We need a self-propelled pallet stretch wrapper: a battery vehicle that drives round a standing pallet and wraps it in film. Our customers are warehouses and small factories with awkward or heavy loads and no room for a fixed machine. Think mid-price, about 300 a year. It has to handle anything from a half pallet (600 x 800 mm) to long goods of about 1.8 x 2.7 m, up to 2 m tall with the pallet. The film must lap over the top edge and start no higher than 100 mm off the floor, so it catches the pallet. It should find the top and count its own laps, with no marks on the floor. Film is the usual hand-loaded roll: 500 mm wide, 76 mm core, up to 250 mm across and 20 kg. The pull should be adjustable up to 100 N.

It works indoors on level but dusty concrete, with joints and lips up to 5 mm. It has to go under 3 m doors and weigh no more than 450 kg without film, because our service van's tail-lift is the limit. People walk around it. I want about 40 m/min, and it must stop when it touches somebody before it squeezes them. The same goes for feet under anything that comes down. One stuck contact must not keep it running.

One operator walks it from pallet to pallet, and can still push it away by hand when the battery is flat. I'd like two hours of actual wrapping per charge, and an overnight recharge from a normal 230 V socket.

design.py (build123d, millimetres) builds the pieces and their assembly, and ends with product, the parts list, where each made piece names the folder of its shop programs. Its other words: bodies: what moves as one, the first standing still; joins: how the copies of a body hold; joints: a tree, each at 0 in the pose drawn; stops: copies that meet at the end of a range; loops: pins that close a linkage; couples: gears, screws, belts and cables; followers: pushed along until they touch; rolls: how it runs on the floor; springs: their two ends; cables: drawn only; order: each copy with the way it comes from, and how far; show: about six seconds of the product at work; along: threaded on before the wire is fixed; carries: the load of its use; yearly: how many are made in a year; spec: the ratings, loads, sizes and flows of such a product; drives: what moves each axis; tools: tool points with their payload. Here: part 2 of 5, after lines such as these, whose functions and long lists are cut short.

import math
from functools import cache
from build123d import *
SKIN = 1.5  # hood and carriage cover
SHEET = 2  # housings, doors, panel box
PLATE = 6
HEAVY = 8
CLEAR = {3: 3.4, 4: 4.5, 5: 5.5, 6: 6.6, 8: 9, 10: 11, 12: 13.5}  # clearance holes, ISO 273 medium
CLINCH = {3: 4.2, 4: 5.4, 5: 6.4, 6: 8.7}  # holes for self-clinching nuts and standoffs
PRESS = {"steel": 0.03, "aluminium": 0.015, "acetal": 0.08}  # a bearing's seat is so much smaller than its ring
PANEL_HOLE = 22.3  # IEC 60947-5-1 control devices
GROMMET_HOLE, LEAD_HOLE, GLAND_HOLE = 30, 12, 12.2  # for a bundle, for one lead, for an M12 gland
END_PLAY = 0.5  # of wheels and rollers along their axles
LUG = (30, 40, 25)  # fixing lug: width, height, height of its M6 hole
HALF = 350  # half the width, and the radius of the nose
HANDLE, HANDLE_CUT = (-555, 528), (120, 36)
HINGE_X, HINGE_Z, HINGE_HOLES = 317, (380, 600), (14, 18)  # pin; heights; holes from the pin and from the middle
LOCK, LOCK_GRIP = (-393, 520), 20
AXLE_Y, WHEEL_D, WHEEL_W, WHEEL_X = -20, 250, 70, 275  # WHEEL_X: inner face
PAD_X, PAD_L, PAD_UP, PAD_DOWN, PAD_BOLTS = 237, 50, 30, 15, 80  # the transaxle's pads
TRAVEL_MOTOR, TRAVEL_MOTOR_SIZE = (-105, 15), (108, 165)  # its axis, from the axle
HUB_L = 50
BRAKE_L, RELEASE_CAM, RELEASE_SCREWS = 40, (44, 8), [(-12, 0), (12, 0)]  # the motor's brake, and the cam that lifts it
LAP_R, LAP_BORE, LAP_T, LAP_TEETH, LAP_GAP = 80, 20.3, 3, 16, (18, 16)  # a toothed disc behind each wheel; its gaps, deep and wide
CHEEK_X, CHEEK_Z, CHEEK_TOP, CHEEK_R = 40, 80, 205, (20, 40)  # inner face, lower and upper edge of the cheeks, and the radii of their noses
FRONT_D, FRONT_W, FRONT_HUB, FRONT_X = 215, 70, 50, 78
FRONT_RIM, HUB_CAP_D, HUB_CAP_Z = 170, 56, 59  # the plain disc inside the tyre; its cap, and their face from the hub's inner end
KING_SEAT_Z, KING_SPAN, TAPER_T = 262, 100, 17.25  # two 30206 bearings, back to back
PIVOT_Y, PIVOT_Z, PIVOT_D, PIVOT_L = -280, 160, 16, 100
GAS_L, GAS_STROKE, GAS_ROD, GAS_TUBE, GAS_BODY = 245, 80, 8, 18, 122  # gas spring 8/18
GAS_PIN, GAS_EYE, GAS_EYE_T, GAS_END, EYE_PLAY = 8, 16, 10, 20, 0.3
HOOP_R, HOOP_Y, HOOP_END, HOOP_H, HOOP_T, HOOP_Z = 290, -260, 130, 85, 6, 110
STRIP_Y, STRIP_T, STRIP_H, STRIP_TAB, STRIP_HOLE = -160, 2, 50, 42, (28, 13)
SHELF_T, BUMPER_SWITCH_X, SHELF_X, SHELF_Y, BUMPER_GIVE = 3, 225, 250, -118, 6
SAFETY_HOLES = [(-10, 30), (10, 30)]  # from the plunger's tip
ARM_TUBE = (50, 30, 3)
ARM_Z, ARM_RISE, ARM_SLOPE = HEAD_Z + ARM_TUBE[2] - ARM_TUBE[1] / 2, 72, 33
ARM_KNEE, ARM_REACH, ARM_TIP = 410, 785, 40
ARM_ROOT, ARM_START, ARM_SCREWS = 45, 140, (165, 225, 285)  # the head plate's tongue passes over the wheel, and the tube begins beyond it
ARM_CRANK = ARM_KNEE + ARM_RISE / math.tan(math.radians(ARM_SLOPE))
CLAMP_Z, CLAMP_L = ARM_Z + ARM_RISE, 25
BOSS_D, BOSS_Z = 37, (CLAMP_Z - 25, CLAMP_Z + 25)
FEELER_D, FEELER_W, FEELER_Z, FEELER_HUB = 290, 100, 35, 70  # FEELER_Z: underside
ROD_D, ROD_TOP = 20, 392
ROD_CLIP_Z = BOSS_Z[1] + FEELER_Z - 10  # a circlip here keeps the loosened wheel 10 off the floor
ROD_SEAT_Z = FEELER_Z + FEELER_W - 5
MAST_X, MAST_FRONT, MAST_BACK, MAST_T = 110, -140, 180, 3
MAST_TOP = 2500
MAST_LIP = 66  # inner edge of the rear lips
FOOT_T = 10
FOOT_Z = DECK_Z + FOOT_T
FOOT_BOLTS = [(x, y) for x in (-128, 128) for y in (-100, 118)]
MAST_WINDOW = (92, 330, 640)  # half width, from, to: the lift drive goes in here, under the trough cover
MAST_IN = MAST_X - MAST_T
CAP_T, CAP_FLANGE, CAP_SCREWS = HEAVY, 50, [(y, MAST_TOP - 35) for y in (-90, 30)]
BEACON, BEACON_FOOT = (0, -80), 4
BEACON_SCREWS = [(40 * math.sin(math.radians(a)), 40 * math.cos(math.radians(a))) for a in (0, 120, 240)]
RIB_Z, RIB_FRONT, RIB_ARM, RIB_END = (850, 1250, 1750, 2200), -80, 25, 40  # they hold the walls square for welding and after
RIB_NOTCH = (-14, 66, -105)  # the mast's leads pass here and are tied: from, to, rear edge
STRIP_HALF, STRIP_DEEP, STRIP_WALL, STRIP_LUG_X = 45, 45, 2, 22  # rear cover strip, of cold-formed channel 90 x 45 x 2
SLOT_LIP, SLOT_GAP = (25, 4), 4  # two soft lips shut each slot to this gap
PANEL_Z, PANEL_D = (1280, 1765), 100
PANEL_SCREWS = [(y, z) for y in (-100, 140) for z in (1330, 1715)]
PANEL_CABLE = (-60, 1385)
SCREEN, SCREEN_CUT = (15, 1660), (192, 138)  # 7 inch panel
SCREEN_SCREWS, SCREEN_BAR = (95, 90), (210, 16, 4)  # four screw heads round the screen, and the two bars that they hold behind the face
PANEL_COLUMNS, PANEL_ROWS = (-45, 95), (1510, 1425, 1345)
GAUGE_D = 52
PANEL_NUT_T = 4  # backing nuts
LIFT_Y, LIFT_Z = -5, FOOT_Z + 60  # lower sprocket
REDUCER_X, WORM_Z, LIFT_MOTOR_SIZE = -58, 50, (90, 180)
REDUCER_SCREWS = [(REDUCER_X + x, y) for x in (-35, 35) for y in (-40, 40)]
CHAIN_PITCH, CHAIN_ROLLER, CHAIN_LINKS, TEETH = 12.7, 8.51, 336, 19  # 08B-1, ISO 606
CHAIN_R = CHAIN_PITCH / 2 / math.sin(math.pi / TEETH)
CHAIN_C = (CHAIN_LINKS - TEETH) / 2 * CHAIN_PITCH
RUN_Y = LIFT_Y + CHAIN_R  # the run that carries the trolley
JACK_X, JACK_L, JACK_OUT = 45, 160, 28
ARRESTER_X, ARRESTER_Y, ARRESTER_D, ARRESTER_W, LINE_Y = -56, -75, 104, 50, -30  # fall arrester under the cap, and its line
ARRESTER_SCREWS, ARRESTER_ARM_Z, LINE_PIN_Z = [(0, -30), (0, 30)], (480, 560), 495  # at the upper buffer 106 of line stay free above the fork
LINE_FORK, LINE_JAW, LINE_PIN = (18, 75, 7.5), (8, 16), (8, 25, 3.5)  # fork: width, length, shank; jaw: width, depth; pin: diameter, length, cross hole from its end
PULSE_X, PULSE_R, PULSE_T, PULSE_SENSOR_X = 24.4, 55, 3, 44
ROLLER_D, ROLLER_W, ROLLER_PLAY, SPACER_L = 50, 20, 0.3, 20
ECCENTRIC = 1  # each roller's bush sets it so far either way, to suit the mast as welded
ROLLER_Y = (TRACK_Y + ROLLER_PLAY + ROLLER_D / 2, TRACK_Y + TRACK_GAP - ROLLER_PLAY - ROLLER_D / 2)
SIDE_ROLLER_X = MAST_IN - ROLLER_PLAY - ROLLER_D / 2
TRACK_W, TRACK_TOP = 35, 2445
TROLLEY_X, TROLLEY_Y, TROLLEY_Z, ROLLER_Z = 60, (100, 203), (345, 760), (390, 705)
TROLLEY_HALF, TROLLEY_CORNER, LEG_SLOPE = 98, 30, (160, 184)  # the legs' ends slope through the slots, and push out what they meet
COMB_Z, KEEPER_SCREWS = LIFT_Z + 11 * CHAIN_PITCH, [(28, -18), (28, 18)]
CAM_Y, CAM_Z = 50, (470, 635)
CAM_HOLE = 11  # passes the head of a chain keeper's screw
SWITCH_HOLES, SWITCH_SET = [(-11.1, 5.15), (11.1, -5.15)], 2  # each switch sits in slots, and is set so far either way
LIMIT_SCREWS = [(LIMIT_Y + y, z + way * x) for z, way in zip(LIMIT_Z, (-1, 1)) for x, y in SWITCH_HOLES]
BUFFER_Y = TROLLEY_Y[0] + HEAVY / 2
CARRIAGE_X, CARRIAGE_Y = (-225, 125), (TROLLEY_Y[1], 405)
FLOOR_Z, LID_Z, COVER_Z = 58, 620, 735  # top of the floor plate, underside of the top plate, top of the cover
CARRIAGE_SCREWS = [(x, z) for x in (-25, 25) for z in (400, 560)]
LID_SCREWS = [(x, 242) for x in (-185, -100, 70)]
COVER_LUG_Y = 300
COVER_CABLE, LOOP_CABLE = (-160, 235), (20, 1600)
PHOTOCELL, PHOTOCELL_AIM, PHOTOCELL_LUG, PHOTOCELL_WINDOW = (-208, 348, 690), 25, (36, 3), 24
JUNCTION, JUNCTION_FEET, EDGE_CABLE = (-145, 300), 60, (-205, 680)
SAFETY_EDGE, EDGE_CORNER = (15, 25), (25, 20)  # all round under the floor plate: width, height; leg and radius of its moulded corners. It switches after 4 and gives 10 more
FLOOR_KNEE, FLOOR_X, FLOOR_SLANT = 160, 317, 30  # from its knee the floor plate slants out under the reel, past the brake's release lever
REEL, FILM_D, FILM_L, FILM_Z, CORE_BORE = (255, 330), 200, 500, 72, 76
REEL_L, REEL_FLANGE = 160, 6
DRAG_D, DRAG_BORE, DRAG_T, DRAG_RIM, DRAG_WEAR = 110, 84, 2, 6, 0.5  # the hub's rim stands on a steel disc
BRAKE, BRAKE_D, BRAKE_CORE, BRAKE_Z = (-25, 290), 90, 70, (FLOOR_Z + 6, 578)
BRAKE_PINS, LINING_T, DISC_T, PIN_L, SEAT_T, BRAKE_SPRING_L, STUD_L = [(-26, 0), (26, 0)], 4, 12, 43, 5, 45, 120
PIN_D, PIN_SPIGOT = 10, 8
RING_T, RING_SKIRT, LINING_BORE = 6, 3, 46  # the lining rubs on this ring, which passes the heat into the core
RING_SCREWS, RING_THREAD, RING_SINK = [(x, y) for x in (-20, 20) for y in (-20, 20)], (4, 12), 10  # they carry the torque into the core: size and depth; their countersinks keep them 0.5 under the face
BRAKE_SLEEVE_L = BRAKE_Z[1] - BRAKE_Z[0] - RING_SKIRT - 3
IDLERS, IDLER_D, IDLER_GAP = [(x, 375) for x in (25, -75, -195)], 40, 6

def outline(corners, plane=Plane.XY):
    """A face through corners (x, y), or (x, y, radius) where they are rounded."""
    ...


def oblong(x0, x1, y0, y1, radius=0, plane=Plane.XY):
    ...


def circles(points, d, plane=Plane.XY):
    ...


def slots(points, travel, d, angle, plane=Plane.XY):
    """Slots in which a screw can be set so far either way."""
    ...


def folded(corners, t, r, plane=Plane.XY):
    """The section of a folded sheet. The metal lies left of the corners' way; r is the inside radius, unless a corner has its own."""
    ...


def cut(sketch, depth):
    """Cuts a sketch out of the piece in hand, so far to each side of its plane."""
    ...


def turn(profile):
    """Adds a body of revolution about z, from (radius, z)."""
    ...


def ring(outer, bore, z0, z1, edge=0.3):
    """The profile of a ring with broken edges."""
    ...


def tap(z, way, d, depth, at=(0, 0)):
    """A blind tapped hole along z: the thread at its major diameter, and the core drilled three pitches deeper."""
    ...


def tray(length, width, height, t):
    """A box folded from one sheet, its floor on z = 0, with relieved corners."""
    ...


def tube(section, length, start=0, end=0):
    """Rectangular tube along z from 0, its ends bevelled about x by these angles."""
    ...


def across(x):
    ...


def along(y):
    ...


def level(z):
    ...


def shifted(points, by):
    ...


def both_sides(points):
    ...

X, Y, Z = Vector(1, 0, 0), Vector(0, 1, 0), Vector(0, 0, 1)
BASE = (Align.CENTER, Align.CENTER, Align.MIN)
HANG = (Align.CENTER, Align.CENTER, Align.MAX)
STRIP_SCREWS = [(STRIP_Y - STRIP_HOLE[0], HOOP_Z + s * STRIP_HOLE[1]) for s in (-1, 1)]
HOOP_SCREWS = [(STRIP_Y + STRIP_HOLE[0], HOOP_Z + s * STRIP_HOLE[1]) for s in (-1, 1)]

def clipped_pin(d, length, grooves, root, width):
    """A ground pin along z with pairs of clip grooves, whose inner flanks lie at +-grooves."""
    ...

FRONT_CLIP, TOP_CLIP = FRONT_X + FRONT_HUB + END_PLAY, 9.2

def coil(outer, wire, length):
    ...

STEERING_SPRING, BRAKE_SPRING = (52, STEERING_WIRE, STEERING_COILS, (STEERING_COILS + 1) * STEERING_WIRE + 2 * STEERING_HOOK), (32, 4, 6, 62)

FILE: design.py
@cache
def make_bumper_strip():
    x0, x1 = CHEEK_X + HEAVY + STRIP_T, HOOP_R - HOOP_T
    with BuildPart() as strip:
        extrude(folded([(x0, STRIP_Y - STRIP_TAB), (x0, STRIP_Y - STRIP_T), (x1, STRIP_Y - STRIP_T), (x1, STRIP_Y + STRIP_TAB)], STRIP_T, 4 * STRIP_T + 1), amount=STRIP_H / 2, both=True)
        cut(circles(shifted(STRIP_SCREWS + HOOP_SCREWS, (0, -HOOP_Z)), CLEAR[6], Plane.YZ), HOOP_R)
    return strip.part


BUMPER_SWITCH = (BUMPER_SWITCH_X, STRIP_Y + 0.05)  # the plunger's tip
BUMPER_SWITCH_SCREWS = shifted(SAFETY_HOLES, BUMPER_SWITCH)


@cache
def make_switch_shelf():
    x0, x1, edge = CHEEK_X + HEAVY, SHELF_X, STRIP_Y + BUMPER_GIVE
    with BuildPart() as shelf:  # its front edge stops the strip before the switch's plunger is home
        extrude(outline([(x0, STRIP_Y + 10), (x1 - 50, edge), (x1, edge), (x1, SHELF_Y, 8), (x0, SHELF_Y)]), amount=SHELF_T / 2, both=True)
        cut(circles(BUMPER_SWITCH_SCREWS, CLEAR[4]), SHELF_T)
    return shelf.part


# ======== feeler ========

@cache
def make_inner_arm():
    with BuildPart() as arm:
        add(tube(ARM_TUBE, ARM_KNEE - ARM_START, end=-ARM_SLOPE / 2))
        cut(circles([(0, a - ARM_START) for a in ARM_SCREWS], CLEAR[10], along(ARM_TUBE[1] / 2)), ARM_TUBE[2])
    return arm.part


@cache
def make_sloping_arm():
    return tube(ARM_TUBE, ARM_RISE / math.sin(math.radians(ARM_SLOPE)), ARM_SLOPE / 2, ARM_SLOPE / 2)


@cache
def make_outer_arm():
    with BuildPart() as arm:
        add(tube(ARM_TUBE, ARM_REACH + ARM_TIP - ARM_CRANK, start=-ARM_SLOPE / 2))
        cut(circles([(0, ARM_REACH - ARM_CRANK)], BOSS_D, Plane.XZ), ARM_TUBE[1])
        cut(circles([(0, ARM_REACH - ARM_CRANK)], CLEAR[10], across(-ARM_TUBE[0] / 2)), ARM_TUBE[2])  # the clamp screw passes here
    return arm.part


@cache
def make_rod_boss():
    with BuildPart() as boss:
        turn(ring(BOSS_D - 0.2, ROD_D + 0.25, *BOSS_Z, 1))
        extrude(circles([(0, CLAMP_Z)], 8, Plane.YZ), amount=-BOSS_D, mode=Mode.SUBTRACT)  # tapped
    return boss.part


ROD_NUT_Z = ROD_SEAT_Z - FEELER_HUB


@cache
def make_feeler_rod():
    r, low, tip = ROD_D / 2, ROD_NUT_Z + 0.5, ROD_NUT_Z - 19
    with BuildPart() as rod:
        turn([(0, tip), (4.8, tip), (6, tip + 1.2), (6, low - 3), (4.8, low - 3), (4.8, low), (8, low), (8.49, low + 0.5), (8.49, ROD_SEAT_Z), (r, ROD_SEAT_Z),  # M12, seat 17 g6
              (r, ROD_CLIP_Z), (9.5, ROD_CLIP_Z), (9.5, ROD_CLIP_Z + 1.3), (r, ROD_CLIP_Z + 1.3), (r, ROD_TOP - 1), (r - 1, ROD_TOP), (0, ROD_TOP)])  # DIN 471 groove
        tap(ROD_TOP, -1, 8, 16)
    return rod.part


# ======== mast ========

@cache
def make_mast_front():
    x, z0, z1 = MAST_WINDOW
    with BuildPart() as front:
        extrude(oblong(-MAST_X, MAST_X, FOOT_Z, MAST_TOP, plane=along(MAST_FRONT)), amount=MAST_T, dir=Y)
        cut(oblong(-x, x, z0, z1, 10, along(MAST_FRONT)), MAST_T)
        cut(circles([(REDUCER_X, LIFT_Z + WORM_Z)], LIFT_MOTOR_SIZE[0] + 2, along(MAST_FRONT)), MAST_T)  # the lift motor stands out into the trough
    return front.part


def mast_side(side):
    with BuildPart() as half:
        extrude(folded([(side * MAST_X, MAST_FRONT + MAST_T), (side * MAST_X, MAST_BACK), (side * MAST_LIP, MAST_BACK)][::side], MAST_T, 4, level(FOOT_Z)), amount=MAST_TOP - FOOT_Z)
        cut(circles(CAP_SCREWS, CLEAR[8], Plane.YZ), MAST_X)
        if side > 0:
            cut(slots(LIMIT_SCREWS, SWITCH_SET, CLEAR[3], 0, Plane.YZ), MAST_X)
            cut(circles([PANEL_CABLE], GROMMET_HOLE, Plane.YZ), MAST_X)
            cut(circles(shifted(KEEPER_SCREWS, (RUN_Y, COMB_Z)), 12, Plane.YZ), MAST_X)  # the chain keeper's screws go in here on their key
            cut(circles(PANEL_SCREWS, 6, Plane.YZ), MAST_X)  # for clinch studs, flush inside
        else:
            cut(circles([LOOP_CABLE], GLAND_HOLE, Plane.YZ), MAST_X)
    return half.part


@cache
def make_left_mast_side():
    return mast_side(1)


@cache
def make_right_mast_side():
    return mast_side(-1)


@cache
def make_mast_foot():
    screws = shifted(REDUCER_SCREWS, (0, LIFT_Y))
    with BuildPart() as foot:
        extrude(oblong(-MAST_X - 8, MAST_X + 8, MAST_FRONT - 8, MAST_BACK + 6, 6), amount=FOOT_T)
        extrude(oblong(-145, 145, -120, 138, 10), amount=FOOT_T)
        cut(circles(FOOT_BOLTS, CLEAR[12]), FOOT_T)
        cut(circles([(0, BUFFER_Y)], 8), FOOT_T)  # tapped
        with Locations(*[Location((x, y, 0), (180, 0, 0)) for x, y in screws]):
            CounterSinkHole(CLEAR[8] / 2, 9, counter_sink_angle=90)
    return foot.part


@cache
def make_track_bar():
    with BuildPart() as bar:
        Box(TRACK_W, PLATE, TRACK_TOP - FOOT_Z, align=BASE)
    return bar.part


@cache
def make_mast_rib():
    x, inner, y = MAST_IN, MAST_IN - RIB_ARM, MAST_FRONT + MAST_T
    x0, x1, notch = RIB_NOTCH
    with BuildPart() as rib:
        extrude(outline([(-x, y), (x0, y), (x0, notch, 6), (x1, notch, 6), (x1, y), (x, y), (x, RIB_END), (x - 10, RIB_END, 5), (inner, RIB_FRONT, 15),
                         (-inner, RIB_FRONT, 15), (10 - x, RIB_END, 5), (-x, RIB_END)]), amount=MAST_T)
    return rib.part


PULSE_SENSOR = (LIFT_Y - PULSE_R + 8, LIFT_Z)


@cache
def make_sensor_bracket():
    with BuildPart() as bracket:
        extrude(outline([(-20, 0), (20, 0), (20, LIFT_Z - FOOT_Z + 18, 10), (-20, LIFT_Z - FOOT_Z + 18, 10)], Plane.YZ), amount=PLATE)
        cut(circles([(0, LIFT_Z - FOOT_Z)], 12, Plane.YZ), PLATE)  # tapped M12 x 1
    return bracket.part


@cache
def make_mast_cap():
    with BuildPart() as cap:
        extrude(folded([(MAST_IN, -CAP_FLANGE), (MAST_IN, 0), (-MAST_IN, 0), (-MAST_IN, -CAP_FLANGE)], CAP_T, 10, along(MAST_FRONT + 7)), amount=MAST_BACK - MAST_FRONT - 14, dir=Y)
        extrude(oblong(4 - STRIP_HALF, STRIP_HALF - 4, MAST_BACK - 10, MAST_BACK - 3), amount=-CAP_T)  # this tongue fills the cover strip
        for s in (-1, 1):  # the strip slides in and out through these
            cut(oblong(s * (STRIP_HALF - 4), s * (STRIP_HALF + 4), MAST_BACK - STRIP_DEEP - 3, MAST_BACK), CAP_T)
        cut(circles(shifted(ARRESTER_SCREWS, (ARRESTER_X, ARRESTER_Y)), CLEAR[8]), CAP_T)
        cut(circles(shifted(CAP_SCREWS, (0, -MAST_TOP)), 8, Plane.YZ), MAST_X)  # tapped
        cut(circles([(0, BUFFER_Y)], 8), CAP_T)  # tapped
        cut(circles(both_sides([(JACK_X, LIFT_Y)]), CLEAR[8]), CAP_T)
        cut(circles([BEACON], 16), CAP_T)
        cut(circles(shifted(BEACON_SCREWS, BEACON), 4), CAP_T)  # tapped
    return cap.part


COVER_STRIP_SCREWS = both_sides([(STRIP_LUG_X, FOOT_Z + LUG[2]), (STRIP_LUG_X, MAST_TOP - CAP_T - LUG[2])])
STRIP_Z = (FOOT_Z + 2, MAST_TOP)


@cache
def make_cover_strip():
    x, inner = STRIP_HALF, STRIP_HALF - STRIP_WALL
    with BuildPart() as strip:  # its back lies flush with the mast's lips; a push of 300 N bends it by 4
        extrude(oblong(-x, x, 0, STRIP_DEEP, plane=level(STRIP_Z[0])), amount=STRIP_Z[1] - STRIP_Z[0])
        cut(oblong(-inner, inner, STRIP_WALL, STRIP_DEEP), MAST_TOP)
        cut(circles(COVER_STRIP_SCREWS, CLEAR[6], Plane.XZ), STRIP_WALL)
    return strip.part


@cache
def make_top_axle():
    with BuildPart() as axle:
        add(clipped_pin(20, 2 * JACK_X + 30, [TOP_CLIP], 19, 1.3))  # DIN 471 grooves
        cut(circles([(0, -JACK_X), (0, JACK_X)], 8, Plane.XZ), 20)  # tapped
    return axle.part


@cache
def make_pulse_wheel():
    with BuildPart() as wheel:
        with BuildSketch():
            Circle(PULSE_R)
            with PolarLocations(PULSE_R, 12):
                Rectangle(32, 13, mode=Mode.SUBTRACT)
            Circle(CLEAR[8] / 2, mode=Mode.SUBTRACT)
        extrude(amount=PULSE_T)
    return wheel.part


PANEL_MID = ((MAST_FRONT + MAST_BACK) / 2, sum(PANEL_Z) / 2)
PANEL_SIZE = (MAST_BACK - MAST_FRONT, PANEL_Z[1] - PANEL_Z[0])
PANEL_BOX_SCREWS = [(PANEL_MID[0] + s * 110, 18) for s in (-1, 1)]  # y, and distance from the mast


@cache
def make_panel_base():
    z0, z1 = PANEL_Z[0] + SHEET, PANEL_Z[1] - SHEET
    with BuildPart() as base:
        extrude(folded([(30, z1), (0, z1), (0, z0), (30, z0)], SHEET, SHEET, along(MAST_FRONT + 6)), amount=PANEL_SIZE[0] - 12, dir=Y)
        cut(circles(PANEL_SCREWS, CLEAR[6], Plane.YZ), SHEET)
        cut(circles([PANEL_CABLE], GROMMET_HOLE + 12, Plane.YZ), SHEET)
        cut(circles([(x, y) for y, x in PANEL_BOX_SCREWS], CLINCH[5], level(PANEL_MID[1])), PANEL_SIZE[1])
    return base.part


PANEL_DEVICES = [(y, z) for z in PANEL_ROWS for y in PANEL_COLUMNS]  # gauge, key switch; reset, start; horn, emergency stop
FACE_SCREWS = shifted(both_sides([(SCREEN_SCREWS[0], s * SCREEN_SCREWS[1]) for s in (1, -1)]), SCREEN)


@cache
def make_screen_bar():
    length, width, t = SCREEN_BAR
    with BuildPart() as bar:  # it stiffens the face along the cut-out, so that the screen's seal bears evenly
        extrude(oblong(-length / 2, length / 2, -width / 2, width / 2, 3), amount=t)
        cut(circles(both_sides([(SCREEN_SCREWS[0], 0)]), 4), t)  # tapped
    return bar.part


@cache
def make_panel_box():
    with BuildPart() as box:
        with Locations(Plane((PANEL_D, *PANEL_MID), x_dir=Y, z_dir=-X)):
            add(tray(*PANEL_SIZE, PANEL_D - 0.5, SHEET))
        cut(oblong(SCREEN[0] - SCREEN_CUT[0] / 2, SCREEN[0] + SCREEN_CUT[0] / 2, SCREEN[1] - SCREEN_CUT[1] / 2, SCREEN[1] + SCREEN_CUT[1] / 2, 1, across(PANEL_D)), SHEET)
        cut(circles(PANEL_DEVICES[:1], GAUGE_D + 0.3, across(PANEL_D)), SHEET)
        cut(circles(PANEL_DEVICES[1:], PANEL_HOLE, across(PANEL_D)), SHEET)
        cut(circles(FACE_SCREWS, CLEAR[4], across(PANEL_D)), SHEET)
        cut(circles([(x, y) for y, x in PANEL_BOX_SCREWS], CLEAR[5], level(PANEL_MID[1])), PANEL_SIZE[1])
    return box.part


# ======== trolley ========

@cache
def make_trolley_channel():
    x, y0, y1 = TROLLEY_X, TROLLEY_Y[0] + HEAVY, TROLLEY_Y[1]
    with BuildPart() as channel:
        extrude(folded([(x, y0), (x, y1), (-x, y1), (-x, y0)], HEAVY, 10, level(TROLLEY_Z[0])), amount=TROLLEY_Z[1] - TROLLEY_Z[0])
        for z, way in zip(TROLLEY_Z, (1, -1)):
            low = z + way * (LEG_SLOPE[1] - LEG_SLOPE[0])
            cut(outline([(LEG_SLOPE[0], z), (LEG_SLOPE[1], low), (y1, low), (y1, z)], Plane.YZ), x)
        cut(circles([(y, z + ECCENTRIC) for y, z in zip(ROLLER_Y, ROLLER_Z)], 8, Plane.YZ), x)  # tapped
        cut(circles(CARRIAGE_SCREWS, 8, along(y1)), HEAVY)  # tapped
    return channel.part


@cache
def make_trolley_plate():
    x, (z0, z1), corner = TROLLEY_HALF, TROLLEY_Z, TROLLEY_CORNER
    with BuildPart() as plate:  # its top corners are cut to clear the cap's flanges
        extrude(outline([(-x, z0, 6), (x, z0, 6), (x, z1 - corner, 6), (x - corner, z1, 6), (corner - x, z1, 6), (-x, z1 - corner, 6)], Plane.XZ), amount=-HEAVY)
        cut(oblong(-35, 35, 590, 710, 20, Plane.XZ), HEAVY)
        cut(circles(both_sides([(SIDE_ROLLER_X, z + ECCENTRIC) for z in ROLLER_Z]), 8, Plane.XZ), HEAVY)  # tapped
    return plate.part


@cache
def make_arrester_arm():
    (z0, z1), nose = ARRESTER_ARM_Z, LINE_PIN_Z + LINE_JAW[1] - 4
    with BuildPart() as arm:
        extrude(outline([(TROLLEY_Y[0], z0), (TROLLEY_Y[0], z1), (LINE_Y + 20, nose, 20), (LINE_Y - 15, nose, 10), (LINE_Y - 15, z0, 10)], Plane.YZ), amount=PLATE / 2, both=True)
        cut(circles([(LINE_Y, LINE_PIN_Z)], LINE_PIN[0] + 0.5, Plane.YZ), PLATE)
    return arm.part


@cache
def make_chain_comb():
    root = TROLLEY_Y[0] - RUN_Y
    with BuildPart() as comb:  # five rollers lie in its gaps
        with BuildSketch(Plane.YZ):
            add(outline([(-5, -35.5), (45, -35.5), (root, -50), (root, 50), (45, 35.5), (-5, 35.5)]))
            with Locations(*[(-4, k * CHAIN_PITCH) for k in range(-3, 4)]):
                SlotCenterToCenter(8, 8.7, mode=Mode.SUBTRACT)
        extrude(amount=PLATE / 2, both=True)
        cut(circles(KEEPER_SCREWS, 6, Plane.YZ), PLATE)  # tapped
    return comb.part


KEEPER, KEEPER_GROOVE = (-16, 40, -30, 30, 12), (13, 6.5)


@cache
def make_chain_keeper():
    with BuildPart() as keeper:  # its groove holds the chain's plates in the comb
        extrude(oblong(*KEEPER[:4]), amount=KEEPER[4])
        cut(oblong(-KEEPER_GROOVE[0] / 2, KEEPER_GROOVE[0] / 2, *KEEPER[2:4]), KEEPER_GROOVE[1])
        cut(circles(KEEPER_SCREWS, CLEAR[6]), KEEPER[4])
    return keeper.part


@cache
def make_limit_cam():
    z0, z1 = CAM_Z
    ramp = 15 / math.tan(math.radians(30))
    with BuildPart() as cam:
        extrude(outline([(TROLLEY_Y[0] + 4, z0 - ramp), (TROLLEY_Y[0] + 4, z1 + ramp), (CAM_Y + 15, z1 + ramp), (CAM_Y, z1), (CAM_Y, z0), (CAM_Y + 15, z0 - ramp)], Plane.YZ), amount=PLATE, dir=X)
        cut(circles(shifted(KEEPER_SCREWS, (RUN_Y, COMB_Z)), CAM_HOLE, Plane.YZ), PLATE)  # in line with the two holes in the mast's left side
    return cam.part


@cache
def make_guide_roller():
    r, seat = ROLLER_D / 2, (32 - PRESS["acetal"]) / 2
    with BuildPart() as roller:  # seat for a 6201, between a shoulder and a DIN 472 groove
        turn([(13.5, 0), (r - 1.5, 0), (r, 1.5), (r, ROLLER_W - 1.5), (r - 1.5, ROLLER_W), (16.7, ROLLER_W), (seat, ROLLER_W - 0.7),
              (seat, 16.3), (16.85, 16.3), (16.85, 15), (seat, 15), (seat, 5), (13.5, 5)])
    return roller.part


ECCENTRIC_BORE, ECCENTRIC_JOURNAL, TOMMY = 8.2, 9.7, (4, 7)  # TOMMY: diameter and height of the hole by which it is turned


@cache
def make_eccentric_bush():
    top = SPACER_L + ECCENTRIC_JOURNAL
    with BuildPart() as bush:  # journal 12 g6
        turn([(0, 0), (8.2, 0), (8.5, 0.3), (8.5, SPACER_L), (5.99, SPACER_L), (5.99, top - 0.3), (5.69, top), (0, top)])
        cut(circles([(0, ECCENTRIC)], ECCENTRIC_BORE), top)
        extrude(circles([(0, TOMMY[1])], TOMMY[0], Plane.XZ), amount=10, mode=Mode.SUBTRACT)
    return bush.part


@cache
def make_roller_spacer():
    with BuildPart() as spacer:
        turn(ring(17, 12.2, 0, SPACER_L))
    return spacer.part


# ======== film carriage ========

@cache
def make_carriage_back():
    y = CARRIAGE_Y[0]
    with BuildPart() as back:  # a smooth wall toward the housings
        extrude(folded([(y + 57, LID_Z), (y, LID_Z), (y, FLOOR_Z)], PLATE, 8, across(CARRIAGE_X[0])), amount=CARRIAGE_X[1] - CARRIAGE_X[0], dir=X)
        cut(circles(CARRIAGE_SCREWS, CLEAR[8], along(y)), PLATE)
        cut(circles(LID_SCREWS, 6, level(LID_Z)), PLATE)  # tapped
    return back.part


# The floor plate has straight sides for the safety edge's straight lengths, and the angles of its stock corners
FLOOR_CORNERS = [(CARRIAGE_X[0], CARRIAGE_Y[0]), (FLOOR_KNEE, CARRIAGE_Y[0]), (FLOOR_X, CARRIAGE_Y[0] + (FLOOR_X - FLOOR_KNEE) * math.tan(math.radians(FLOOR_SLANT))),
                 (FLOOR_X, CARRIAGE_Y[1]), (CARRIAGE_X[0], CARRIAGE_Y[1])]
FLOOR_HEADINGS = (0, FLOOR_SLANT, 90, 180, 270)  # of the side that leaves each corner


@cache
def make_carriage_floor():
    with BuildPart() as floor:
        extrude(outline([FLOOR_CORNERS[0], *[(*corner, EDGE_CORNER[1]) for corner in FLOOR_CORNERS[1:]]]), amount=-HEAVY)
        cut(circles(IDLERS, CLEAR[6]), HEAVY)
        cut(circles([BRAKE], CLEAR[8]), HEAVY)
        cut(circles([REEL], CLEAR[10]), HEAVY)
    return floor.part


@cache
def make_carriage_top():
    with BuildPart() as top:
        extrude(oblong(*CARRIAGE_X, CARRIAGE_Y[0] + 3, CARRIAGE_Y[1], 2), amount=PLATE)
        cut(circles(LID_SCREWS, CLEAR[6]), PLATE)
        cut(circles(shifted(both_sides([(JUNCTION_FEET / 2, 0)]), JUNCTION), 4), PLATE)  # tapped
        cut(circles(IDLERS, CLEAR[6]), PLATE)
        cut(circles(shifted(BRAKE_PINS, BRAKE), PIN_D + 0.8), PLATE)
        cut(circles([BRAKE], 12.4), PLATE)
    return top.part


COVER_BASE = LID_Z + PLATE


@cache
def make_photocell_lug():
    (width, t), high = PHOTOCELL_LUG, PHOTOCELL[2] - COVER_BASE
    with BuildPart() as lug:
        extrude(outline([(-width / 2, -high), (width / 2, -high), (width / 2, width / 2, 10), (-width / 2, width / 2, 10)]), amount=-t)
        cut(circles([(0, 0)], 18.5), t)
    return lug.part


@cache
def make_carriage_cover():
    (x0, x1), y0, y1 = CARRIAGE_X, CARRIAGE_Y[0] + 3, CARRIAGE_Y[1]
    beam = PHOTOCELL[1] - (PHOTOCELL[0] - x0) * math.tan(math.radians(PHOTOCELL_AIM)), PHOTOCELL[2]
    with BuildPart() as cover:
        with Locations(Location(((x0 + x1) / 2, (y0 + y1) / 2, COVER_Z), (180, 0, 0))):
            add(tray(x1 - x0, y1 - y0, COVER_Z - COVER_BASE, SKIN))
        cut(circles([BRAKE], 37, level(COVER_Z)), SKIN)
        cut(circles([COVER_CABLE], GLAND_HOLE, level(COVER_Z)), SKIN)
        cut(circles([EDGE_CABLE], LEAD_HOLE, along(y0)), SKIN)
        cut(circles([(COVER_LUG_Y, COVER_BASE + LUG[2])], CLEAR[6], Plane.YZ), -x0)
        cut(circles([beam], PHOTOCELL_WINDOW, across(x0)), SKIN)
    return cover.part


IDLER_Z = (FLOOR_Z + IDLER_GAP, LID_Z - IDLER_GAP - END_PLAY)
IDLER_JOURNAL = SPACER_L + 10 + 2 * END_PLAY


def seated_tube(outer, bore, length, seat, depth):
    """A roller's tube along z from 0, with a bearing seat in each end."""
    r, b, s = outer / 2, bore / 2, seat / 2
    half = [(b, depth), (s, depth), (s, 0.5), (s + 0.5, 0), (r - 0.5, 0), (r, 0.5)]
    with BuildPart() as roller:
        turn(half + [(x, length - z) for x, z in half[::-1]])
    return roller.part


def tapped_shaft(d, journal, length, low, high, threads):
    """A fixed shaft along z from 0, with a journal and a tapped hole at each end."""
    r, j = d / 2, journal / 2 - 0.01
    with BuildPart() as shaft:
        turn([(0, 0), (j - 0.5, 0), (j, 0.5), (j, low), (r, low), (r, length - high), (j, length - high), (j, length - 0.5), (j - 0.5, length), (0, length)])
        tap(0, 1, threads[0], 2 * threads[0])
        tap(length, -1, threads[1], 2 * threads[1])
    return shaft.part


@cache
def make_idler_tube():
    return seated_tube(IDLER_D, 30, IDLER_Z[1] - IDLER_Z[0], 32 - PRESS["aluminium"], SPACER_L + 10 - IDLER_GAP)  # 6201


@cache
def make_idler_shaft():
    return tapped_shaft(16, 12, LID_Z - FLOOR_Z, IDLER_JOURNAL, IDLER_JOURNAL, (6, 6))


@cache
def make_brake_core():
    length = BRAKE_Z[1] - BRAKE_Z[0]
    with BuildPart() as core:
        add(seated_tube(BRAKE_CORE, 38, length, 42 - PRESS["aluminium"], 12))  # 6004
        for point in RING_SCREWS:
            tap(length, -1, *RING_THREAD, point)
    return core.part

@cache
def make_brake_sleeve():
    with BuildPart() as sleeve:
        extrude(circles([(0, 0)], BRAKE_D), amount=BRAKE_SLEEVE_L)
        cut(circles([(0, 0)], BRAKE_CORE + 0.1), BRAKE_Z[1])
    return sleeve.part


@cache
def make_brake_axle():
    return tapped_shaft(25, 20, LID_Z - FLOOR_Z, BRAKE_Z[0] + 12 - FLOOR_Z, LID_Z - BRAKE_Z[1] + 12, (8, 12))


@cache
def make_brake_spacer():
    with BuildPart() as spacer:
        turn(ring(26, 20.2, 0, BRAKE_Z[0] - FLOOR_Z))
    return spacer.part


@cache
def make_brake_ring():
    r, bore, seat = BRAKE_CORE / 2 + 3, LINING_BORE / 2 - 1, BRAKE_CORE / 2 + 0.1
    with BuildPart() as face:  # its skirt centres it on the core
        turn([(bore, 0), (seat, 0), (seat, 0.5 - RING_SKIRT), (seat + 0.5, -RING_SKIRT), (r - 0.5, -RING_SKIRT), (r, 0.5 - RING_SKIRT), (r, RING_T - 0.5), (r - 0.5, RING_T), (bore + 0.5, RING_T), (bore, RING_T - 0.5)])
        with Locations(*[(x, y, RING_T) for x, y in RING_SCREWS]):
            CounterSinkHole(CLEAR[4] / 2, RING_SINK / 2, counter_sink_angle=90)
    return face.part


@cache
def make_pressure_disc():
    with BuildPart() as disc:
        turn(ring(BRAKE_CORE + 2, 20.3, 0, DISC_T, 0.5))
        cut(circles(BRAKE_PINS, PIN_SPIGOT), DISC_T)  # reamed for the pins
    return disc.part


@cache
def make_brake_pin():
    r, s = PIN_D / 2, PIN_SPIGOT / 2 - 0.025
    with BuildPart() as pin:  # its shoulder passes the spring's force to the disc
        turn([(0, -10), (s - 0.5, -10), (s, -9.5), (s, 0), (r, 0), (r, PIN_L - 0.8), (r - 0.8, PIN_L), (0, PIN_L)])
    return pin.part


@cache
def make_spring_seat():
    with BuildPart() as seat:
        extrude(circles([(0, 0)], 66), amount=SEAT_T)
        cut(circles([(0, 0)], 12.6), SEAT_T)
    return seat.part


@cache
def make_brake_spring():
    return coil(*BRAKE_SPRING[:2], BRAKE_SPRING_L)


KNOB_GRIP = (56, 76)


@cache
def make_brake_knob():
    z0, z1 = KNOB_GRIP
    with BuildPart() as knob:  # the grip is knurled
        turn([(0, -5), (11, -5), (11.5, -4.5), (11.5, 0), (17, 0), (17, z0), (24, z0), (25, z0 + 1), (25, z1 - 2), (23, z1), (0, z1)])
        tap(-5, 1, 12, 48)
    return knob.part


@cache
def make_reel_hub():
    r, seat, rim = CORE_BORE / 2 - 0.5, (42 - PRESS["acetal"]) / 2, DRAG_D / 2
    with BuildPart() as hub:  # for a 3 inch core; seats for two 6004
        turn([(21.5, 0), (DRAG_BORE / 2, 0), (DRAG_BORE / 2, -DRAG_RIM), (rim - 1, -DRAG_RIM), (rim, 1 - DRAG_RIM), (rim, REEL_FLANGE - 1), (rim - 1, REEL_FLANGE), (r, REEL_FLANGE),
              (r, REEL_L - 12), (r - 5, REEL_L), (21.5, REEL_L), (seat, REEL_L - 0.5), (seat, REEL_L - 12), (17, REEL_L - 12), (17, 12), (seat, 12), (seat, 0.5)])
    return hub.part


@cache
def make_drag_disc():
    with BuildPart() as disc:
        extrude(circles([(0, 0)], DRAG_D), amount=DRAG_T)
        cut(circles([(0, 0)], CLEAR[10]), DRAG_T)
    return disc.part


REEL_Z = FILM_Z - REEL_FLANGE


@cache
def make_reel_spacer():
    with BuildPart() as spacer:
        turn(ring(25, 21, 0, REEL_L - 24))
    return spacer.part


@cache
def make_reel_spindle():
    foot = DRAG_RIM - DRAG_WEAR  # the bearings only guide the hub, and sink as its rim wears
    clip = DRAG_RIM + REEL_L + END_PLAY
    top = clip + 5
    with BuildPart() as spindle:
        turn([(0, 0), (12.5, 0), (13, 0.5), (13, foot), (9.99, foot), (9.99, clip), (9.5, clip), (9.5, clip + 1.3), (9.99, clip + 1.3), (9.99, top - 1), (9, top), (0, top)])  # DIN 471 groove
        tap(0, 1, 10, 20)
    return spindle.part


# ======== standard parts ========

SOCKET = {3: 2.5, 4: 3, 5: 4, 6: 5, 8: 6, 10: 8, 12: 10}
CAP_HEAD = {3: 5.5, 4: 7, 5: 8.5, 6: 10, 8: 13, 10: 16, 12: 18}
BUTTON_HEAD = {3: 5.7, 4: 7.6, 5: 9.5, 6: 10.5, 8: 14, 10: 17.5}
NUTS = {3: (5.5, 2.4, 4), 4: (7, 3.2, 5), 5: (8, 4.7, 6.2), 6: (10, 5.2, 7), 8: (13, 6.8, 9.2), 10: (16, 8.4, 11.4), 12: (18, 10.8, 14.4), 16: (24, 14.8, 19.6)}  # across flats, height, height with insert
WASHERS = {8: (8.4, 16, 1.6), 12: (13, 24, 2.5), 16: (17, 30, 3)}
BEARINGS = {6201: (12, 18.4, 32, 10), 6004: (20, 27, 42, 12)}  # bore, over the inner ring, outside, width


def hexagon(flats, z):
    with BuildSketch(level(z)) as face:
        RegularPolygon(flats / 2, 6, major_radius=False)
    return face.sketch


@cache
def make_screw(kind, d, length):
    r, tip = d / 2, min(0.6, 0.12 * d)
    shank = [(0, -length), (r - tip, -length), (r, tip - length)]
    b = BUTTON_HEAD.get(d, 0) / 2
    head = {"Cap": [(r, 0), (CAP_HEAD[d] / 2, 0), (CAP_HEAD[d] / 2, 0.9 * d), (0.45 * CAP_HEAD[d], d), (0, d)],
            "Button": [(r, 0), (b, 0), (b, 0.08 * d), (0.88 * b, 0.25 * d), (0.68 * b, 0.43 * d), (0.42 * b, 0.55 * d), (0, 0.55 * d)],
            "Countersunk": [(r, -0.62 * d), (1.12 * d, 0), (0, 0)]}[kind]
    with BuildPart() as screw:
        turn(shank + head)
        cut(hexagon(SOCKET[d] * (1 if kind == "Cap" else 0.75), head[-1][1]), (0.55 if kind == "Cap" else 0.33) * d)
    return screw.part


@cache
def make_nut(d, insert=True):
    flats, high, whole = NUTS[d]
    with BuildPart() as nut:
        extrude(hexagon(flats, 0), amount=high)
        if insert:
            turn([(0, high), (0.47 * flats, high), (0.4 * flats, whole), (0, whole)])
        cut(circles([(0, 0)], d), whole)
    return nut.part


@cache
def make_thin_nut(high=6):
    with BuildPart() as nut:  # M12
        extrude(hexagon(18, 0), amount=high)
        cut(circles([(0, 0)], 12), high)
    return nut.part


@cache
def make_tapping_screw():
    with BuildPart() as screw:
        turn([(0, -9.5), (0.35, -9.5), (1.75, -6.7), (1.75, 0), (3.3, 0), (3.3, 1.7), (2.25, 2.9), (0, 2.9)])
        with PolarLocations(0, 2, angular_range=180):
            with Locations((0, 0, 2.9)):
                Box(3.6, 0.7, 3, mode=Mode.SUBTRACT)
    return screw.part


@cache
def make_clinch_stud(d, length):
    with BuildPart() as stud:
        turn([(0, 0), (d / 2, 0), (d / 2, length - 0.6), (d / 2 - 0.6, length), (0, length)])
    return stud.part


@cache
def make_clinch_nut(d):
    r, high = {4: (3.95, 2), 5: (4.35, 2), 6: (5.5, 4)}[d]
    with BuildPart() as nut:
        turn([(d / 2, -0.9), (CLINCH[d] / 2, -0.9), (CLINCH[d] / 2, 0), (r, 0), (r, high), (d / 2, high)])
    return nut.part


@cache
def make_ring(outer, bore, length):
    return coil(outer, (outer - bore) / 2, length)


def make_washer(d):
    bore, outer, t = WASHERS[d]
    return make_ring(outer, bore, t)


def make_inner_ring(number):
    bore, land, _, width = BEARINGS[number]
    return make_ring(land, bore, width)


@cache
def make_outer_ring(number):
    _, land, outer, width = BEARINGS[number]
    a, b, c = land / 2 + 0.05, outer / 2 - 0.16 * (outer - land), outer / 2
    with BuildPart() as race:
        turn([(a, 0.3), (b, 0.3), (b, 0), (c, 0), (c, width), (b, width), (b, width - 0.3), (a, width - 0.3)])
    return race.part


@cache
def make_rod(d, length):
    with BuildPart() as rod:
        turn([(0, 0), (d / 2, 0), (d / 2, 0.6 - length), (d / 2 - 0.6, -length), (0, -length)])
    return rod.part


@cache
def make_pivot_screw():
    r, m, tip, high, length = PIVOT_D / 2, 6, -18, 11, PIVOT_L
    top = length + high
    with BuildPart() as screw:  # ISO 7379
        turn([(0, tip), (m - 0.6, tip), (m, tip + 0.6), (m, -3), (m - 1, -3), (m - 1, 0), (r, 0), (r, length), (1.5 * r, length), (1.5 * r, top - 0.5), (1.5 * r - 0.5, top), (0, top)])
        cut(hexagon(r, top), 0.6 * high)
    return screw.part


@cache
def make_clevis_pin():
    d, length, end = LINE_PIN
    r = d / 2
    with BuildPart() as pin:  # ISO 2341 B
        turn([(0, -length), (r - 0.8, -length), (r, 2 - length), (r, 0), (r + 3, 0), (r + 3, 2), (r + 2, 3), (0, 3)])
        cut(circles([(0, end - length)], 2, Plane.XZ), d)
    return pin.part


@cache
def make_split_pin():
    r, eye, through = 0.875, 2.25, LINE_PIN[0]
    with BuildPart() as pin:  # ISO 1234, 2 x 16, its legs opened; square wire
        with BuildSketch(Plane.XZ):
            with Locations((0, eye)):
                Circle(2 * r)
            add(oblong(-0.7, 0.7, -through - 1, 1))
            for s in (-1, 1):
                with Locations(Location((0, -through - 0.6), -90 + s * 60)):
                    Rectangle(8, 0.7, align=(Align.MIN, Align.CENTER))
            add(circles([(0, eye)], 2 * r), mode=Mode.SUBTRACT)
        extrude(amount=0.6, both=True)
    return pin.part


@cache
def make_circlip(d, root, t):
    with BuildPart() as clip:
        with BuildSketch():
            with Locations((0, 0.02 * d)):
                Circle(root / 2 + 0.11 * d)
            add(oblong(-0.28 * d, 0.28 * d, -root / 2 - 0.2 * d, 0, 1))
            Circle(root / 2, mode=Mode.SUBTRACT)
            add(oblong(-1.7, 1.7, -d, 0), mode=Mode.SUBTRACT)
            add(circles(both_sides([(0.19 * d, -root / 2 - 0.08 * d)]), 1.7), mode=Mode.SUBTRACT)
        extrude(amount=t)
    return clip.part


@cache
def make_e_clip():
    with BuildPart() as clip:  # DIN 6799, for a groove of 7
        with BuildSketch():
            Circle(7)
            Circle(3.5, mode=Mode.SUBTRACT)
            add(oblong(0, 8, -2.95, 2.95), mode=Mode.SUBTRACT)
        extrude(amount=0.9)
    return clip.part


@cache
def make_bore_circlip():
    with BuildPart() as clip:  # DIN 472, for a bore of 32
        with BuildSketch():
            Circle(16.85)
            with Locations((0, -0.6)):
                Circle(14.3, mode=Mode.SUBTRACT)
            add(oblong(-8, 8, -14.6, -10.5, 1))
            add(oblong(-3.3, 3.3, -20, 0), mode=Mode.SUBTRACT)
            add(circles(both_sides([(5.7, -12.7)]), 2.5), mode=Mode.SUBTRACT)
        extrude(amount=1.2)
    return clip.part


@cache
def make_key(width, height, length):
    with BuildPart() as key:  # DIN 6885 A, along z, its underside on y = 0
        with BuildSketch(Plane.XZ):
            SlotOverall(length, width, rotation=90)
        extrude(amount=height, dir=Y)
    return key.part


@cache
def make_flanged_bush():
    with BuildPart() as bush:
        turn([(8.04, 1), (12, 1), (12, 0), (9, 0), (9, -10.2), (8.6, -11), (8.04, -11)])
    return bush.part


@cache
def make_taper_cup():
    with BuildPart() as cup:  # 30206, its back on z = 0
        turn([(24.8, 0), (30, 0), (31, 1), (31, 14), (28.2, 14)])
    return cup.part


@cache
def make_taper_cone():
    with BuildPart() as cone:  # inner ring with its rollers
        turn([(15, 1.25), (19, 1.25), (19, 2), (25.2, 2), (28.1, 14), (22, 15), (22, TAPER_T), (16, TAPER_T), (15, TAPER_T - 1)])
    return cone.part


@cache
def make_shaft_seal():
    with BuildPart() as seal:
        turn([(21, 0), (31, 0), (31, 7), (29, 7), (29, 2), (23, 2), (22, 6), (20, 5)])
    return seal.part


@cache
def make_slotted_nut():
    with BuildPart() as nut:
        turn(ring(38, 25, 0, 10, 1))
        with PolarLocations(19, 4):
            Box(4, 5, 20, mode=Mode.SUBTRACT)
    return nut.part


@cache
def make_grommet(hole, t):
    r, bore, lip = hole / 2, {30: 12, 16: 5, 12: 4}[hole], 2
    with BuildPart() as grommet:
        turn([(bore, lip), (r + 2, lip), (r + 2, 0), (r, 0), (r, -t), (r + 1.2, -t), (r, -t - lip), (bore, -t - lip)])
    return grommet.part


@cache
def make_cable_gland():
    with BuildPart() as gland:
        turn([(0, -8), (6, -8), (6, 0), (7.5, 0), (7.5, 21, 3), (0, 21)])
        extrude(hexagon(15.2, 0), amount=5)
        extrude(hexagon(15.2, 7), amount=9)
        cut(circles([(0, 0)], 5.2), 21)
    return gland.part


@cache
def make_buffer_stud(d, length):
    with BuildPart() as stud:
        turn([(0, -length), (4, -length), (4, 0), (d / 2, 0), (d / 2, 2), (0, 2)])
    return stud.part


@cache
def make_buffer_rubber(d, height):
    with BuildPart() as rubber:
        turn([(0, 2), (d / 2, 2), (d / 2, height, 2), (0, height)])
    return rubber.part


def gas_spring_eye(x, way):
    """Adds a flat eye at x, whose neck points along way."""
    extrude(circles([(x, 0)], GAS_EYE), amount=GAS_EYE_T / 2, both=True)
    extrude(oblong(x, x + way * (GAS_END - 3), -0.4 * GAS_EYE, 0.4 * GAS_EYE), amount=GAS_EYE_T / 2, both=True)
    extrude(circles([(0, 0)], 0.9 * GAS_EYE, across(x + way * GAS_END)), amount=-3 * way)
    cut(circles([(x, 0)], GAS_PIN + 0.1), GAS_EYE_T)


@cache
def make_gas_spring_tube():
    r, bore, end = GAS_TUBE / 2, GAS_ROD / 2 + 0.1, GAS_END + GAS_BODY
    with BuildPart() as cylinder:
        revolve(outline([(GAS_END, 0), (GAS_END + 6, 0), (GAS_END + 6, bore), (end, bore), (end, r, 1.8), (GAS_END, r, 1.8)]), Axis.X)
        gas_spring_eye(0, 1)
    return cylinder.part


@cache
def make_gas_spring_rod():
    with BuildPart() as rod:
        extrude(circles([(0, 0)], GAS_ROD, across(GAS_L - GAS_END)), amount=2 * GAS_END + 8 + GAS_STROKE - GAS_L)
        gas_spring_eye(GAS_L, -1)
    return rod.part


@cache
def make_slot_lip():
    (width, t), (z0, z1), aside = SLOT_LIP, TROLLEY_Z, (HEAVY - SLOT_GAP) / 2
    edge = [(0, z1 + 10), (aside, z1 - 10), (aside, z0 + 10), (0, z0 - 10)]  # the trolley's leg presses it aside, drawn as a recess
    with BuildPart() as lip:
        extrude(outline([(0, STRIP_Z[0]), (width, STRIP_Z[0]), (width, STRIP_Z[1]), (0, STRIP_Z[1]), *edge], Plane.XZ), amount=t / 2, both=True)
    return lip.part


@cache
def make_tube_plug(section, hole=0):
    w, h, wall = section
    with BuildPart() as plug:
        extrude(oblong(-w / 2, w / 2, -h / 2, h / 2, 2 * wall), amount=4)
        extrude(oblong(wall - w / 2, w / 2 - wall, wall - h / 2, h / 2 - wall, wall + 0.5), amount=-12)
        cut(oblong(4 - w / 2, w / 2 - 4, 4 - h / 2, h / 2 - 4, 1, level(-12)), 12)
        if hole:
            cut(circles([(0, 0)], hole), 4)
    return plug.part


@cache
def make_rod_knob():
    with BuildPart() as knob:
        turn([(0, -12), (4, -12), (4, 0), (18, 0, 1), (18, 8, 2), (0, 8)])
    return knob.part


@cache
def make_clamp_screw():
    with BuildPart() as screw:  # DIN 316
        turn([(0, -CLAMP_L), (3, -CLAMP_L), (4, 1 - CLAMP_L), (4, 0), (7, 0), (6, 9), (0, 9)])
        extrude(outline([(-6, 2), (6, 2), (18, 12, 3), (13, 20, 3), (3, 9), (-3, 9), (-13, 20, 3), (-18, 12, 3)], Plane.XZ), amount=1.5, both=True)
    return screw.part


# ======== wheels and drives ========

def tyre(outer, bore, z0, z1, edge):
    with BuildPart() as tread:
        turn([(bore / 2, z0), (outer / 2, z0, edge), (outer / 2, z1, edge), (bore / 2, z1)])
    return tread.part


@cache
def make_drive_tyre():
    return tyre(WHEEL_D, 176, 0, WHEEL_W, 10)


@cache
def make_drive_wheel():
    with BuildPart() as centre:
        turn([(10, 0), (24, 0), (24, 20), (80, 20), (82, 0), (88, 0), (88, WHEEL_W), (82, WHEEL_W), (80, 27), (24, 27), (22, HUB_L), (10, HUB_L)])
        for k in range(6):
            extrude(outline([(21, 26), (83, 26), (83, WHEEL_W - 4), (21, HUB_L - 2)], Plane.XZ.rotated((0, 0, 60 * k))), amount=2.5, both=True)
        cut(oblong(-3, 3, 0, 12.8), HUB_L)  # keyway 6
    return centre.part


@cache
def make_front_tyre():
    return tyre(FRONT_D, FRONT_RIM, (FRONT_HUB - FRONT_W) / 2, (FRONT_HUB + FRONT_W) / 2, 10)


@cache
def make_front_wheel():
    rim, cap, back, end = FRONT_RIM / 2, HUB_CAP_D / 2, FRONT_HUB - HUB_CAP_Z, FRONT_HUB - 0.5
    with BuildPart() as centre:  # flat outside, dished toward the head
        turn([(21.5, 14), (23.5, 14), (23.5, 0.5), (30, 0.5), (32, 25), (rim - 10, 25), (rim - 8, back), (rim, back),
              (rim, HUB_CAP_Z), (cap, HUB_CAP_Z), (cap, end), (23.5, end), (23.5, FRONT_HUB - 14), (21.5, FRONT_HUB - 14)])
    return centre.part


@cache
def make_hub_cap():
    r, z = HUB_CAP_D / 2, HUB_CAP_Z
    with BuildPart() as cap:  # drawn as it sits, its ribs pressed flat
        turn([(r - 1.5, FRONT_HUB - 0.5), (r - 0.5, FRONT_HUB - 0.5), (r, FRONT_HUB + 1), (r, z), (0, z), (0, z - 1.5), (r - 1.5, z - 1.5)])
    return cap.part


def wheel_bearings(bore, outer, width, length):
    """Two sealed bearings and the spacer between them."""
    a, b, c = bore / 2, bore / 2 + 3, outer / 2 - 0.05
    half = [(a, 0), (b, 0), (b, 0.8), (c, 0.8), (c, width - 0.1), (b, width - 0.1)]
    with BuildPart() as bearings:
        turn(half + [(r, length - z) for r, z in half[::-1]])
    return bearings.part


@cache
def make_front_bearings():
    return wheel_bearings(20, 47, 14, FRONT_HUB)


@cache
def make_feeler_tyre():
    low = FEELER_Z - ROD_NUT_Z
    return tyre(FEELER_D, 180, low, low + FEELER_W, 18)


@cache
def make_feeler_rim():
    low = FEELER_Z - ROD_NUT_Z
    high = low + FEELER_W
    with BuildPart() as rim:
        turn([(18, 12), (20, 12), (20, 0.5), (23, 0.5), (23, 47), (80, 47), (88, 40), (88, low), (90, low), (90, high), (82, high), (70, high - 12), (40, high - 22), (23, high - 22),
              (23, FEELER_HUB - 0.5), (20, FEELER_HUB - 0.5), (20, FEELER_HUB - 12), (18, FEELER_HUB - 12)])
    return rim.part


@cache
def make_feeler_bearings():
    return wheel_bearings(17, 40, 12, FEELER_HUB)


AXLE_IN = 100  # the half shafts are drawn from here outward


@cache
def make_transaxle():
    with BuildPart() as case:
        with BuildSketch(across(-95)):
            with BuildLine():
                CenterArc((0, 0), 75, 0, 360)
            make_face()
            add(circles([TRAVEL_MOTOR], 112))
            add(outline([(TRAVEL_MOTOR[0] - 2, TRAVEL_MOTOR[1] + 55), (TRAVEL_MOTOR[0] - 15, TRAVEL_MOTOR[1] - 53), (-22, -71), (-3, 74)]))
        extrude(amount=80)
        extrude(circles([(0, 0)], 45, Plane.YZ), amount=WHEEL_X - 5, both=True)  # axle tubes
        extrude(circles([(0, 0)], 70, across(-55)), amount=65, both=True)  # differential bearings
        for s in (-1, 1):
            extrude(oblong(s * PAD_X - PAD_L / 2, s * PAD_X + PAD_L / 2, -55, 55, 8, level(-PAD_DOWN)), amount=PAD_DOWN + PAD_UP)
            extrude(circles([(0, 0)], 25.1, across(s * AXLE_IN)), amount=WHEEL_X, dir=s * X, mode=Mode.SUBTRACT)
        cut(circles(both_sides([(PAD_X, -PAD_BOLTS / 2), (PAD_X, PAD_BOLTS / 2)]), CLEAR[10]), PAD_UP)
    return case.part


DRIVE_KEY = (6, 6, 40)


@cache
def make_half_shaft():
    with BuildPart() as shaft:
        turn([(0, AXLE_IN + 0.1), (12.5, AXLE_IN + 0.1), (12.5, WHEEL_X - LAP_T), (10, WHEEL_X - LAP_T), (10, WHEEL_X + HUB_L - 1), (8, WHEEL_X + HUB_L - 1), (8, HALF - 1), (7, HALF), (0, HALF)])
        with Locations((0, 6.5, WHEEL_X + HUB_L / 2)):
            add(make_key(*DRIVE_KEY), mode=Mode.SUBTRACT)
    return shaft.part


@cache
def make_motor(d, length):
    r = d / 2
    with BuildPart() as motor:
        turn([(0, 0), (r, 0), (r, 14), (r - 2, 14), (r - 2, length - 30), (r, length - 30), (r, length, 3), (0, length)])
        with Locations((0, r, length - 15)):
            Box(36, 24, 26)  # terminal box
    return motor.part


@cache
def make_motor_brake(d):
    r = d / 2
    with BuildPart() as brake:
        turn([(0, 0), (r, 0), (r, 6), (r - 8, 6), (r - 8, 13), (r, 13), (r, BRAKE_L, 3), (0, BRAKE_L)])
    return brake.part


@cache
def make_release_cam():
    d, t = RELEASE_CAM
    with BuildPart() as cam:
        extrude(circles([(0, 0)], d), amount=t)
        cut(circles(RELEASE_SCREWS, 5), t)
    return cam.part


@cache
def make_fall_arrester():
    r = ARRESTER_D / 2
    with BuildPart() as case:  # it hangs under z = 0
        extrude(circles([(0, -r - 3)], ARRESTER_D, Plane.YZ), amount=ARRESTER_W / 2, both=True)
        extrude(oblong(-42, 42, -r, 0, plane=Plane.YZ), amount=ARRESTER_W / 2, both=True)
        extrude(circles([(0, LINE_Y - ARRESTER_Y)], 14, level(-r)), amount=-r)  # the line's nozzle
        cut(circles(ARRESTER_SCREWS, 8), 16)
    return case.part


@cache
def make_line_fork():
    (width, length, shank), (jaw, deep) = LINE_FORK, LINE_JAW
    r, neck = width / 2, deep + 6
    with BuildPart() as fork:  # its pin lies on z, and the line leaves along y
        extrude(outline([(-r, -r, r - 1), (r, -r, r - 1), (r, neck), (-r, neck)]), amount=r, both=True)
        revolve(outline([(0, neck), (r - 1, neck), (shank / 2, neck + 8), (shank / 2, length), (0, length)]), Axis.Y)
        cut(oblong(-r, r, -r, deep), jaw / 2)
        cut(circles([(0, 0)], LINE_PIN[0] + 0.1), r)
    return fork.part


@cache
def make_lift_reducer():
    with BuildPart() as case:  # size 50: the worm lies 50 above the output, and points forward
        extrude(oblong(-60, 60, -60, 84, 10, across(REDUCER_X)), amount=42.5, both=True)
        extrude(circles([(0, 0)], 85, across(REDUCER_X)), amount=46, both=True)
        extrude(circles([(REDUCER_X, WORM_Z)], 64, along(0)), amount=70)
        extrude(circles([(REDUCER_X, WORM_Z)], 90, along(-70)), amount=10)
        cut(circles([(0, 0)], 25.1, across(REDUCER_X)), 46)
        cut(circles(REDUCER_SCREWS, 8, level(-60)), 16)
    return case.part


LIFT_KEY = (8, 7, 25)


@cache
def make_lift_shaft():
    with BuildPart() as shaft:
        turn([(0, REDUCER_X - 45), (12.5, REDUCER_X - 45), (12.5, -11.8), (17, -11.8), (17, -3.6), (12.5, -3.6), (12.5, PULSE_X - 1), (12, PULSE_X - 0.5), (0, PULSE_X - 0.5)])
        with Locations((0, 8.5, 10)):
            add(make_key(*LIFT_KEY), mode=Mode.SUBTRACT)
        cut(circles([(0, 0)], 8, level(PULSE_X)), 16)
    return shaft.part


def sprocket_plate():
    """19 teeth for 08B-1, with a gap at +y."""
    seat = CHAIN_ROLLER / 2 + 0.1
    with BuildSketch(level(-3.6)) as teeth:
        Circle(41.2)
        with PolarLocations(CHAIN_R, TEETH, start_angle=90):
            Circle(seat, mode=Mode.SUBTRACT)
            Polygon((-1.5, -4.05), (5, -6.6), (5, 6.6), (-1.5, 4.05), align=None, mode=Mode.SUBTRACT)
    return teeth.sketch


@cache
def make_drive_sprocket():
    with BuildPart() as sprocket:
        extrude(sprocket_plate(), amount=7.2)
        Cylinder(30, PULSE_X, align=BASE)
        cut(circles([(0, 0)], 25), PULSE_X)
        cut(oblong(-4, 4, 0, 15.8), PULSE_X)
    return sprocket.part


@cache
def make_top_sprocket():
    with BuildPart() as sprocket:
        extrude(sprocket_plate(), amount=7.2)
        Cylinder(26, 14)
        cut(circles([(0, 0)], 28.1), 7)
    return sprocket.part


@cache
def make_chain():
    """The closed chain: sprocket centres at x = 0 and CHAIN_C, a pin at (0, CHAIN_R)."""
    run, pins = CHAIN_C / CHAIN_PITCH, []
    for k in range(CHAIN_LINKS // 2):
        pins.append(Vector(k * CHAIN_PITCH, CHAIN_R) if k < run else Vector(CHAIN_C, 0) + Vector(0, CHAIN_R).rotate(Axis.Z, (run - k) * 360 / TEETH))
    pins += [Vector(CHAIN_C, 0) - p for p in pins]
    with BuildPart() as chain:
        with BuildSketch(level(3.9)) as plates:
            with Locations((CHAIN_C / 2, 0)):
                SlotCenterToCenter(CHAIN_C, 2 * CHAIN_R + 11.8)
                SlotCenterToCenter(CHAIN_C, 2 * CHAIN_R - 11.8, mode=Mode.SUBTRACT)
        extrude(amount=3.4)
        mirror(about=Plane.XY)
        with Locations(*pins):
            Cylinder(CHAIN_ROLLER / 2, 17)
    return chain.part


@cache
def make_lining():
    return make_ring(BRAKE_CORE, LINING_BORE, LINING_T)


# ======== fittings and electrics ========

def hinge_leaf(side, knuckles):
    """A leaf of a 60 x 50 hinge: its back on z = 0, the pin along y."""
    with BuildPart() as leaf:
        extrude(oblong(side * 4.4, side * 24, -30, 30), amount=2.5)
        for y0, y1 in knuckles:
            extrude(circles([(0, 4)], 8, along(y0)), amount=y1 - y0, dir=Y)
            extrude(oblong(0, side * 5, y0, y1), amount=2.5)
        if side < 0:
            extrude(circles([(0, 4)], 4, Plane.XZ), amount=30, both=True)
        else:
            cut(circles([(0, 4)], 4.1, Plane.XZ), 30)
        cut(circles([(side * HINGE_HOLES[0], s * HINGE_HOLES[1]) for s in (-1, 1)], CLEAR[4]), 3)
    return leaf.part


@cache
def make_fixed_leaf():
    return hinge_leaf(-1, [(-30, -12), (12, 30)])


@cache
def make_moving_leaf():
    return hinge_leaf(1, [(-11.9, 11.9)])


@cache
def make_lock_barrel():
    with BuildPart() as barrel:
        Cylinder(9.5, LOCK_GRIP, align=HANG)
        Box(19, 16, 2 * LOCK_GRIP, mode=Mode.INTERSECT)
        turn([(0, 0), (11.5, 0), (11.5, 1.5), (10.5, 2.5), (0, 2.5)])
        cut(circles([(0, 0)], 13.1), LOCK_GRIP)
    return barrel.part


@cache
def make_lock_plug():
    with BuildPart() as plug:
        extrude(circles([(0, 0)], 13, level(2.5)), amount=-2.7 - LOCK_GRIP)
        cut(oblong(-1.1, 1.1, -4, 4), 14)  # keyway
    return plug.part


@cache
def make_lock_cam():
    with BuildPart() as cam:
        extrude(oblong(-8, 45, -8, 8, 5, level(-LOCK_GRIP - 0.2)), amount=-2)
        extrude(hexagon(8, -LOCK_GRIP - 2.2), amount=-3)
    return cam.part


@cache
def make_panel_nut(d, panel):
    with BuildPart() as nut:
        extrude(hexagon(d + 3 if d < 20 else d + 6, -panel), amount=-PANEL_NUT_T)
        cut(circles([(0, 0)], d), panel + PANEL_NUT_T)
    return nut.part


@cache
def make_pull_handle():
    x, y = HANDLE_CUT[0] / 2, HANDLE_CUT[1] / 2
    with BuildPart() as handle:
        extrude(oblong(-x - 6, x + 6, -y - 6, y + 6, 5), amount=2.5)
        extrude(oblong(0.2 - x, x - 0.2, 0.2 - y, y - 0.2, 3), amount=-22)
        for s in (-1, 1):  # barbs
            extrude(outline([(s * (x - 1), -SKIN - 0.1), (s * (x + 0.6), -SKIN - 0.1), (s * (x - 1), -10)], Plane.XZ), amount=8, both=True)
        cut(oblong(2 - x, x - 2, 2 - y, y - 10, 2), 20)
        cut(oblong(2 - x, x - 2, 2 - y, y - 2, 2, level(-11)), 9)  # the fingers go up behind the lip
    return handle.part
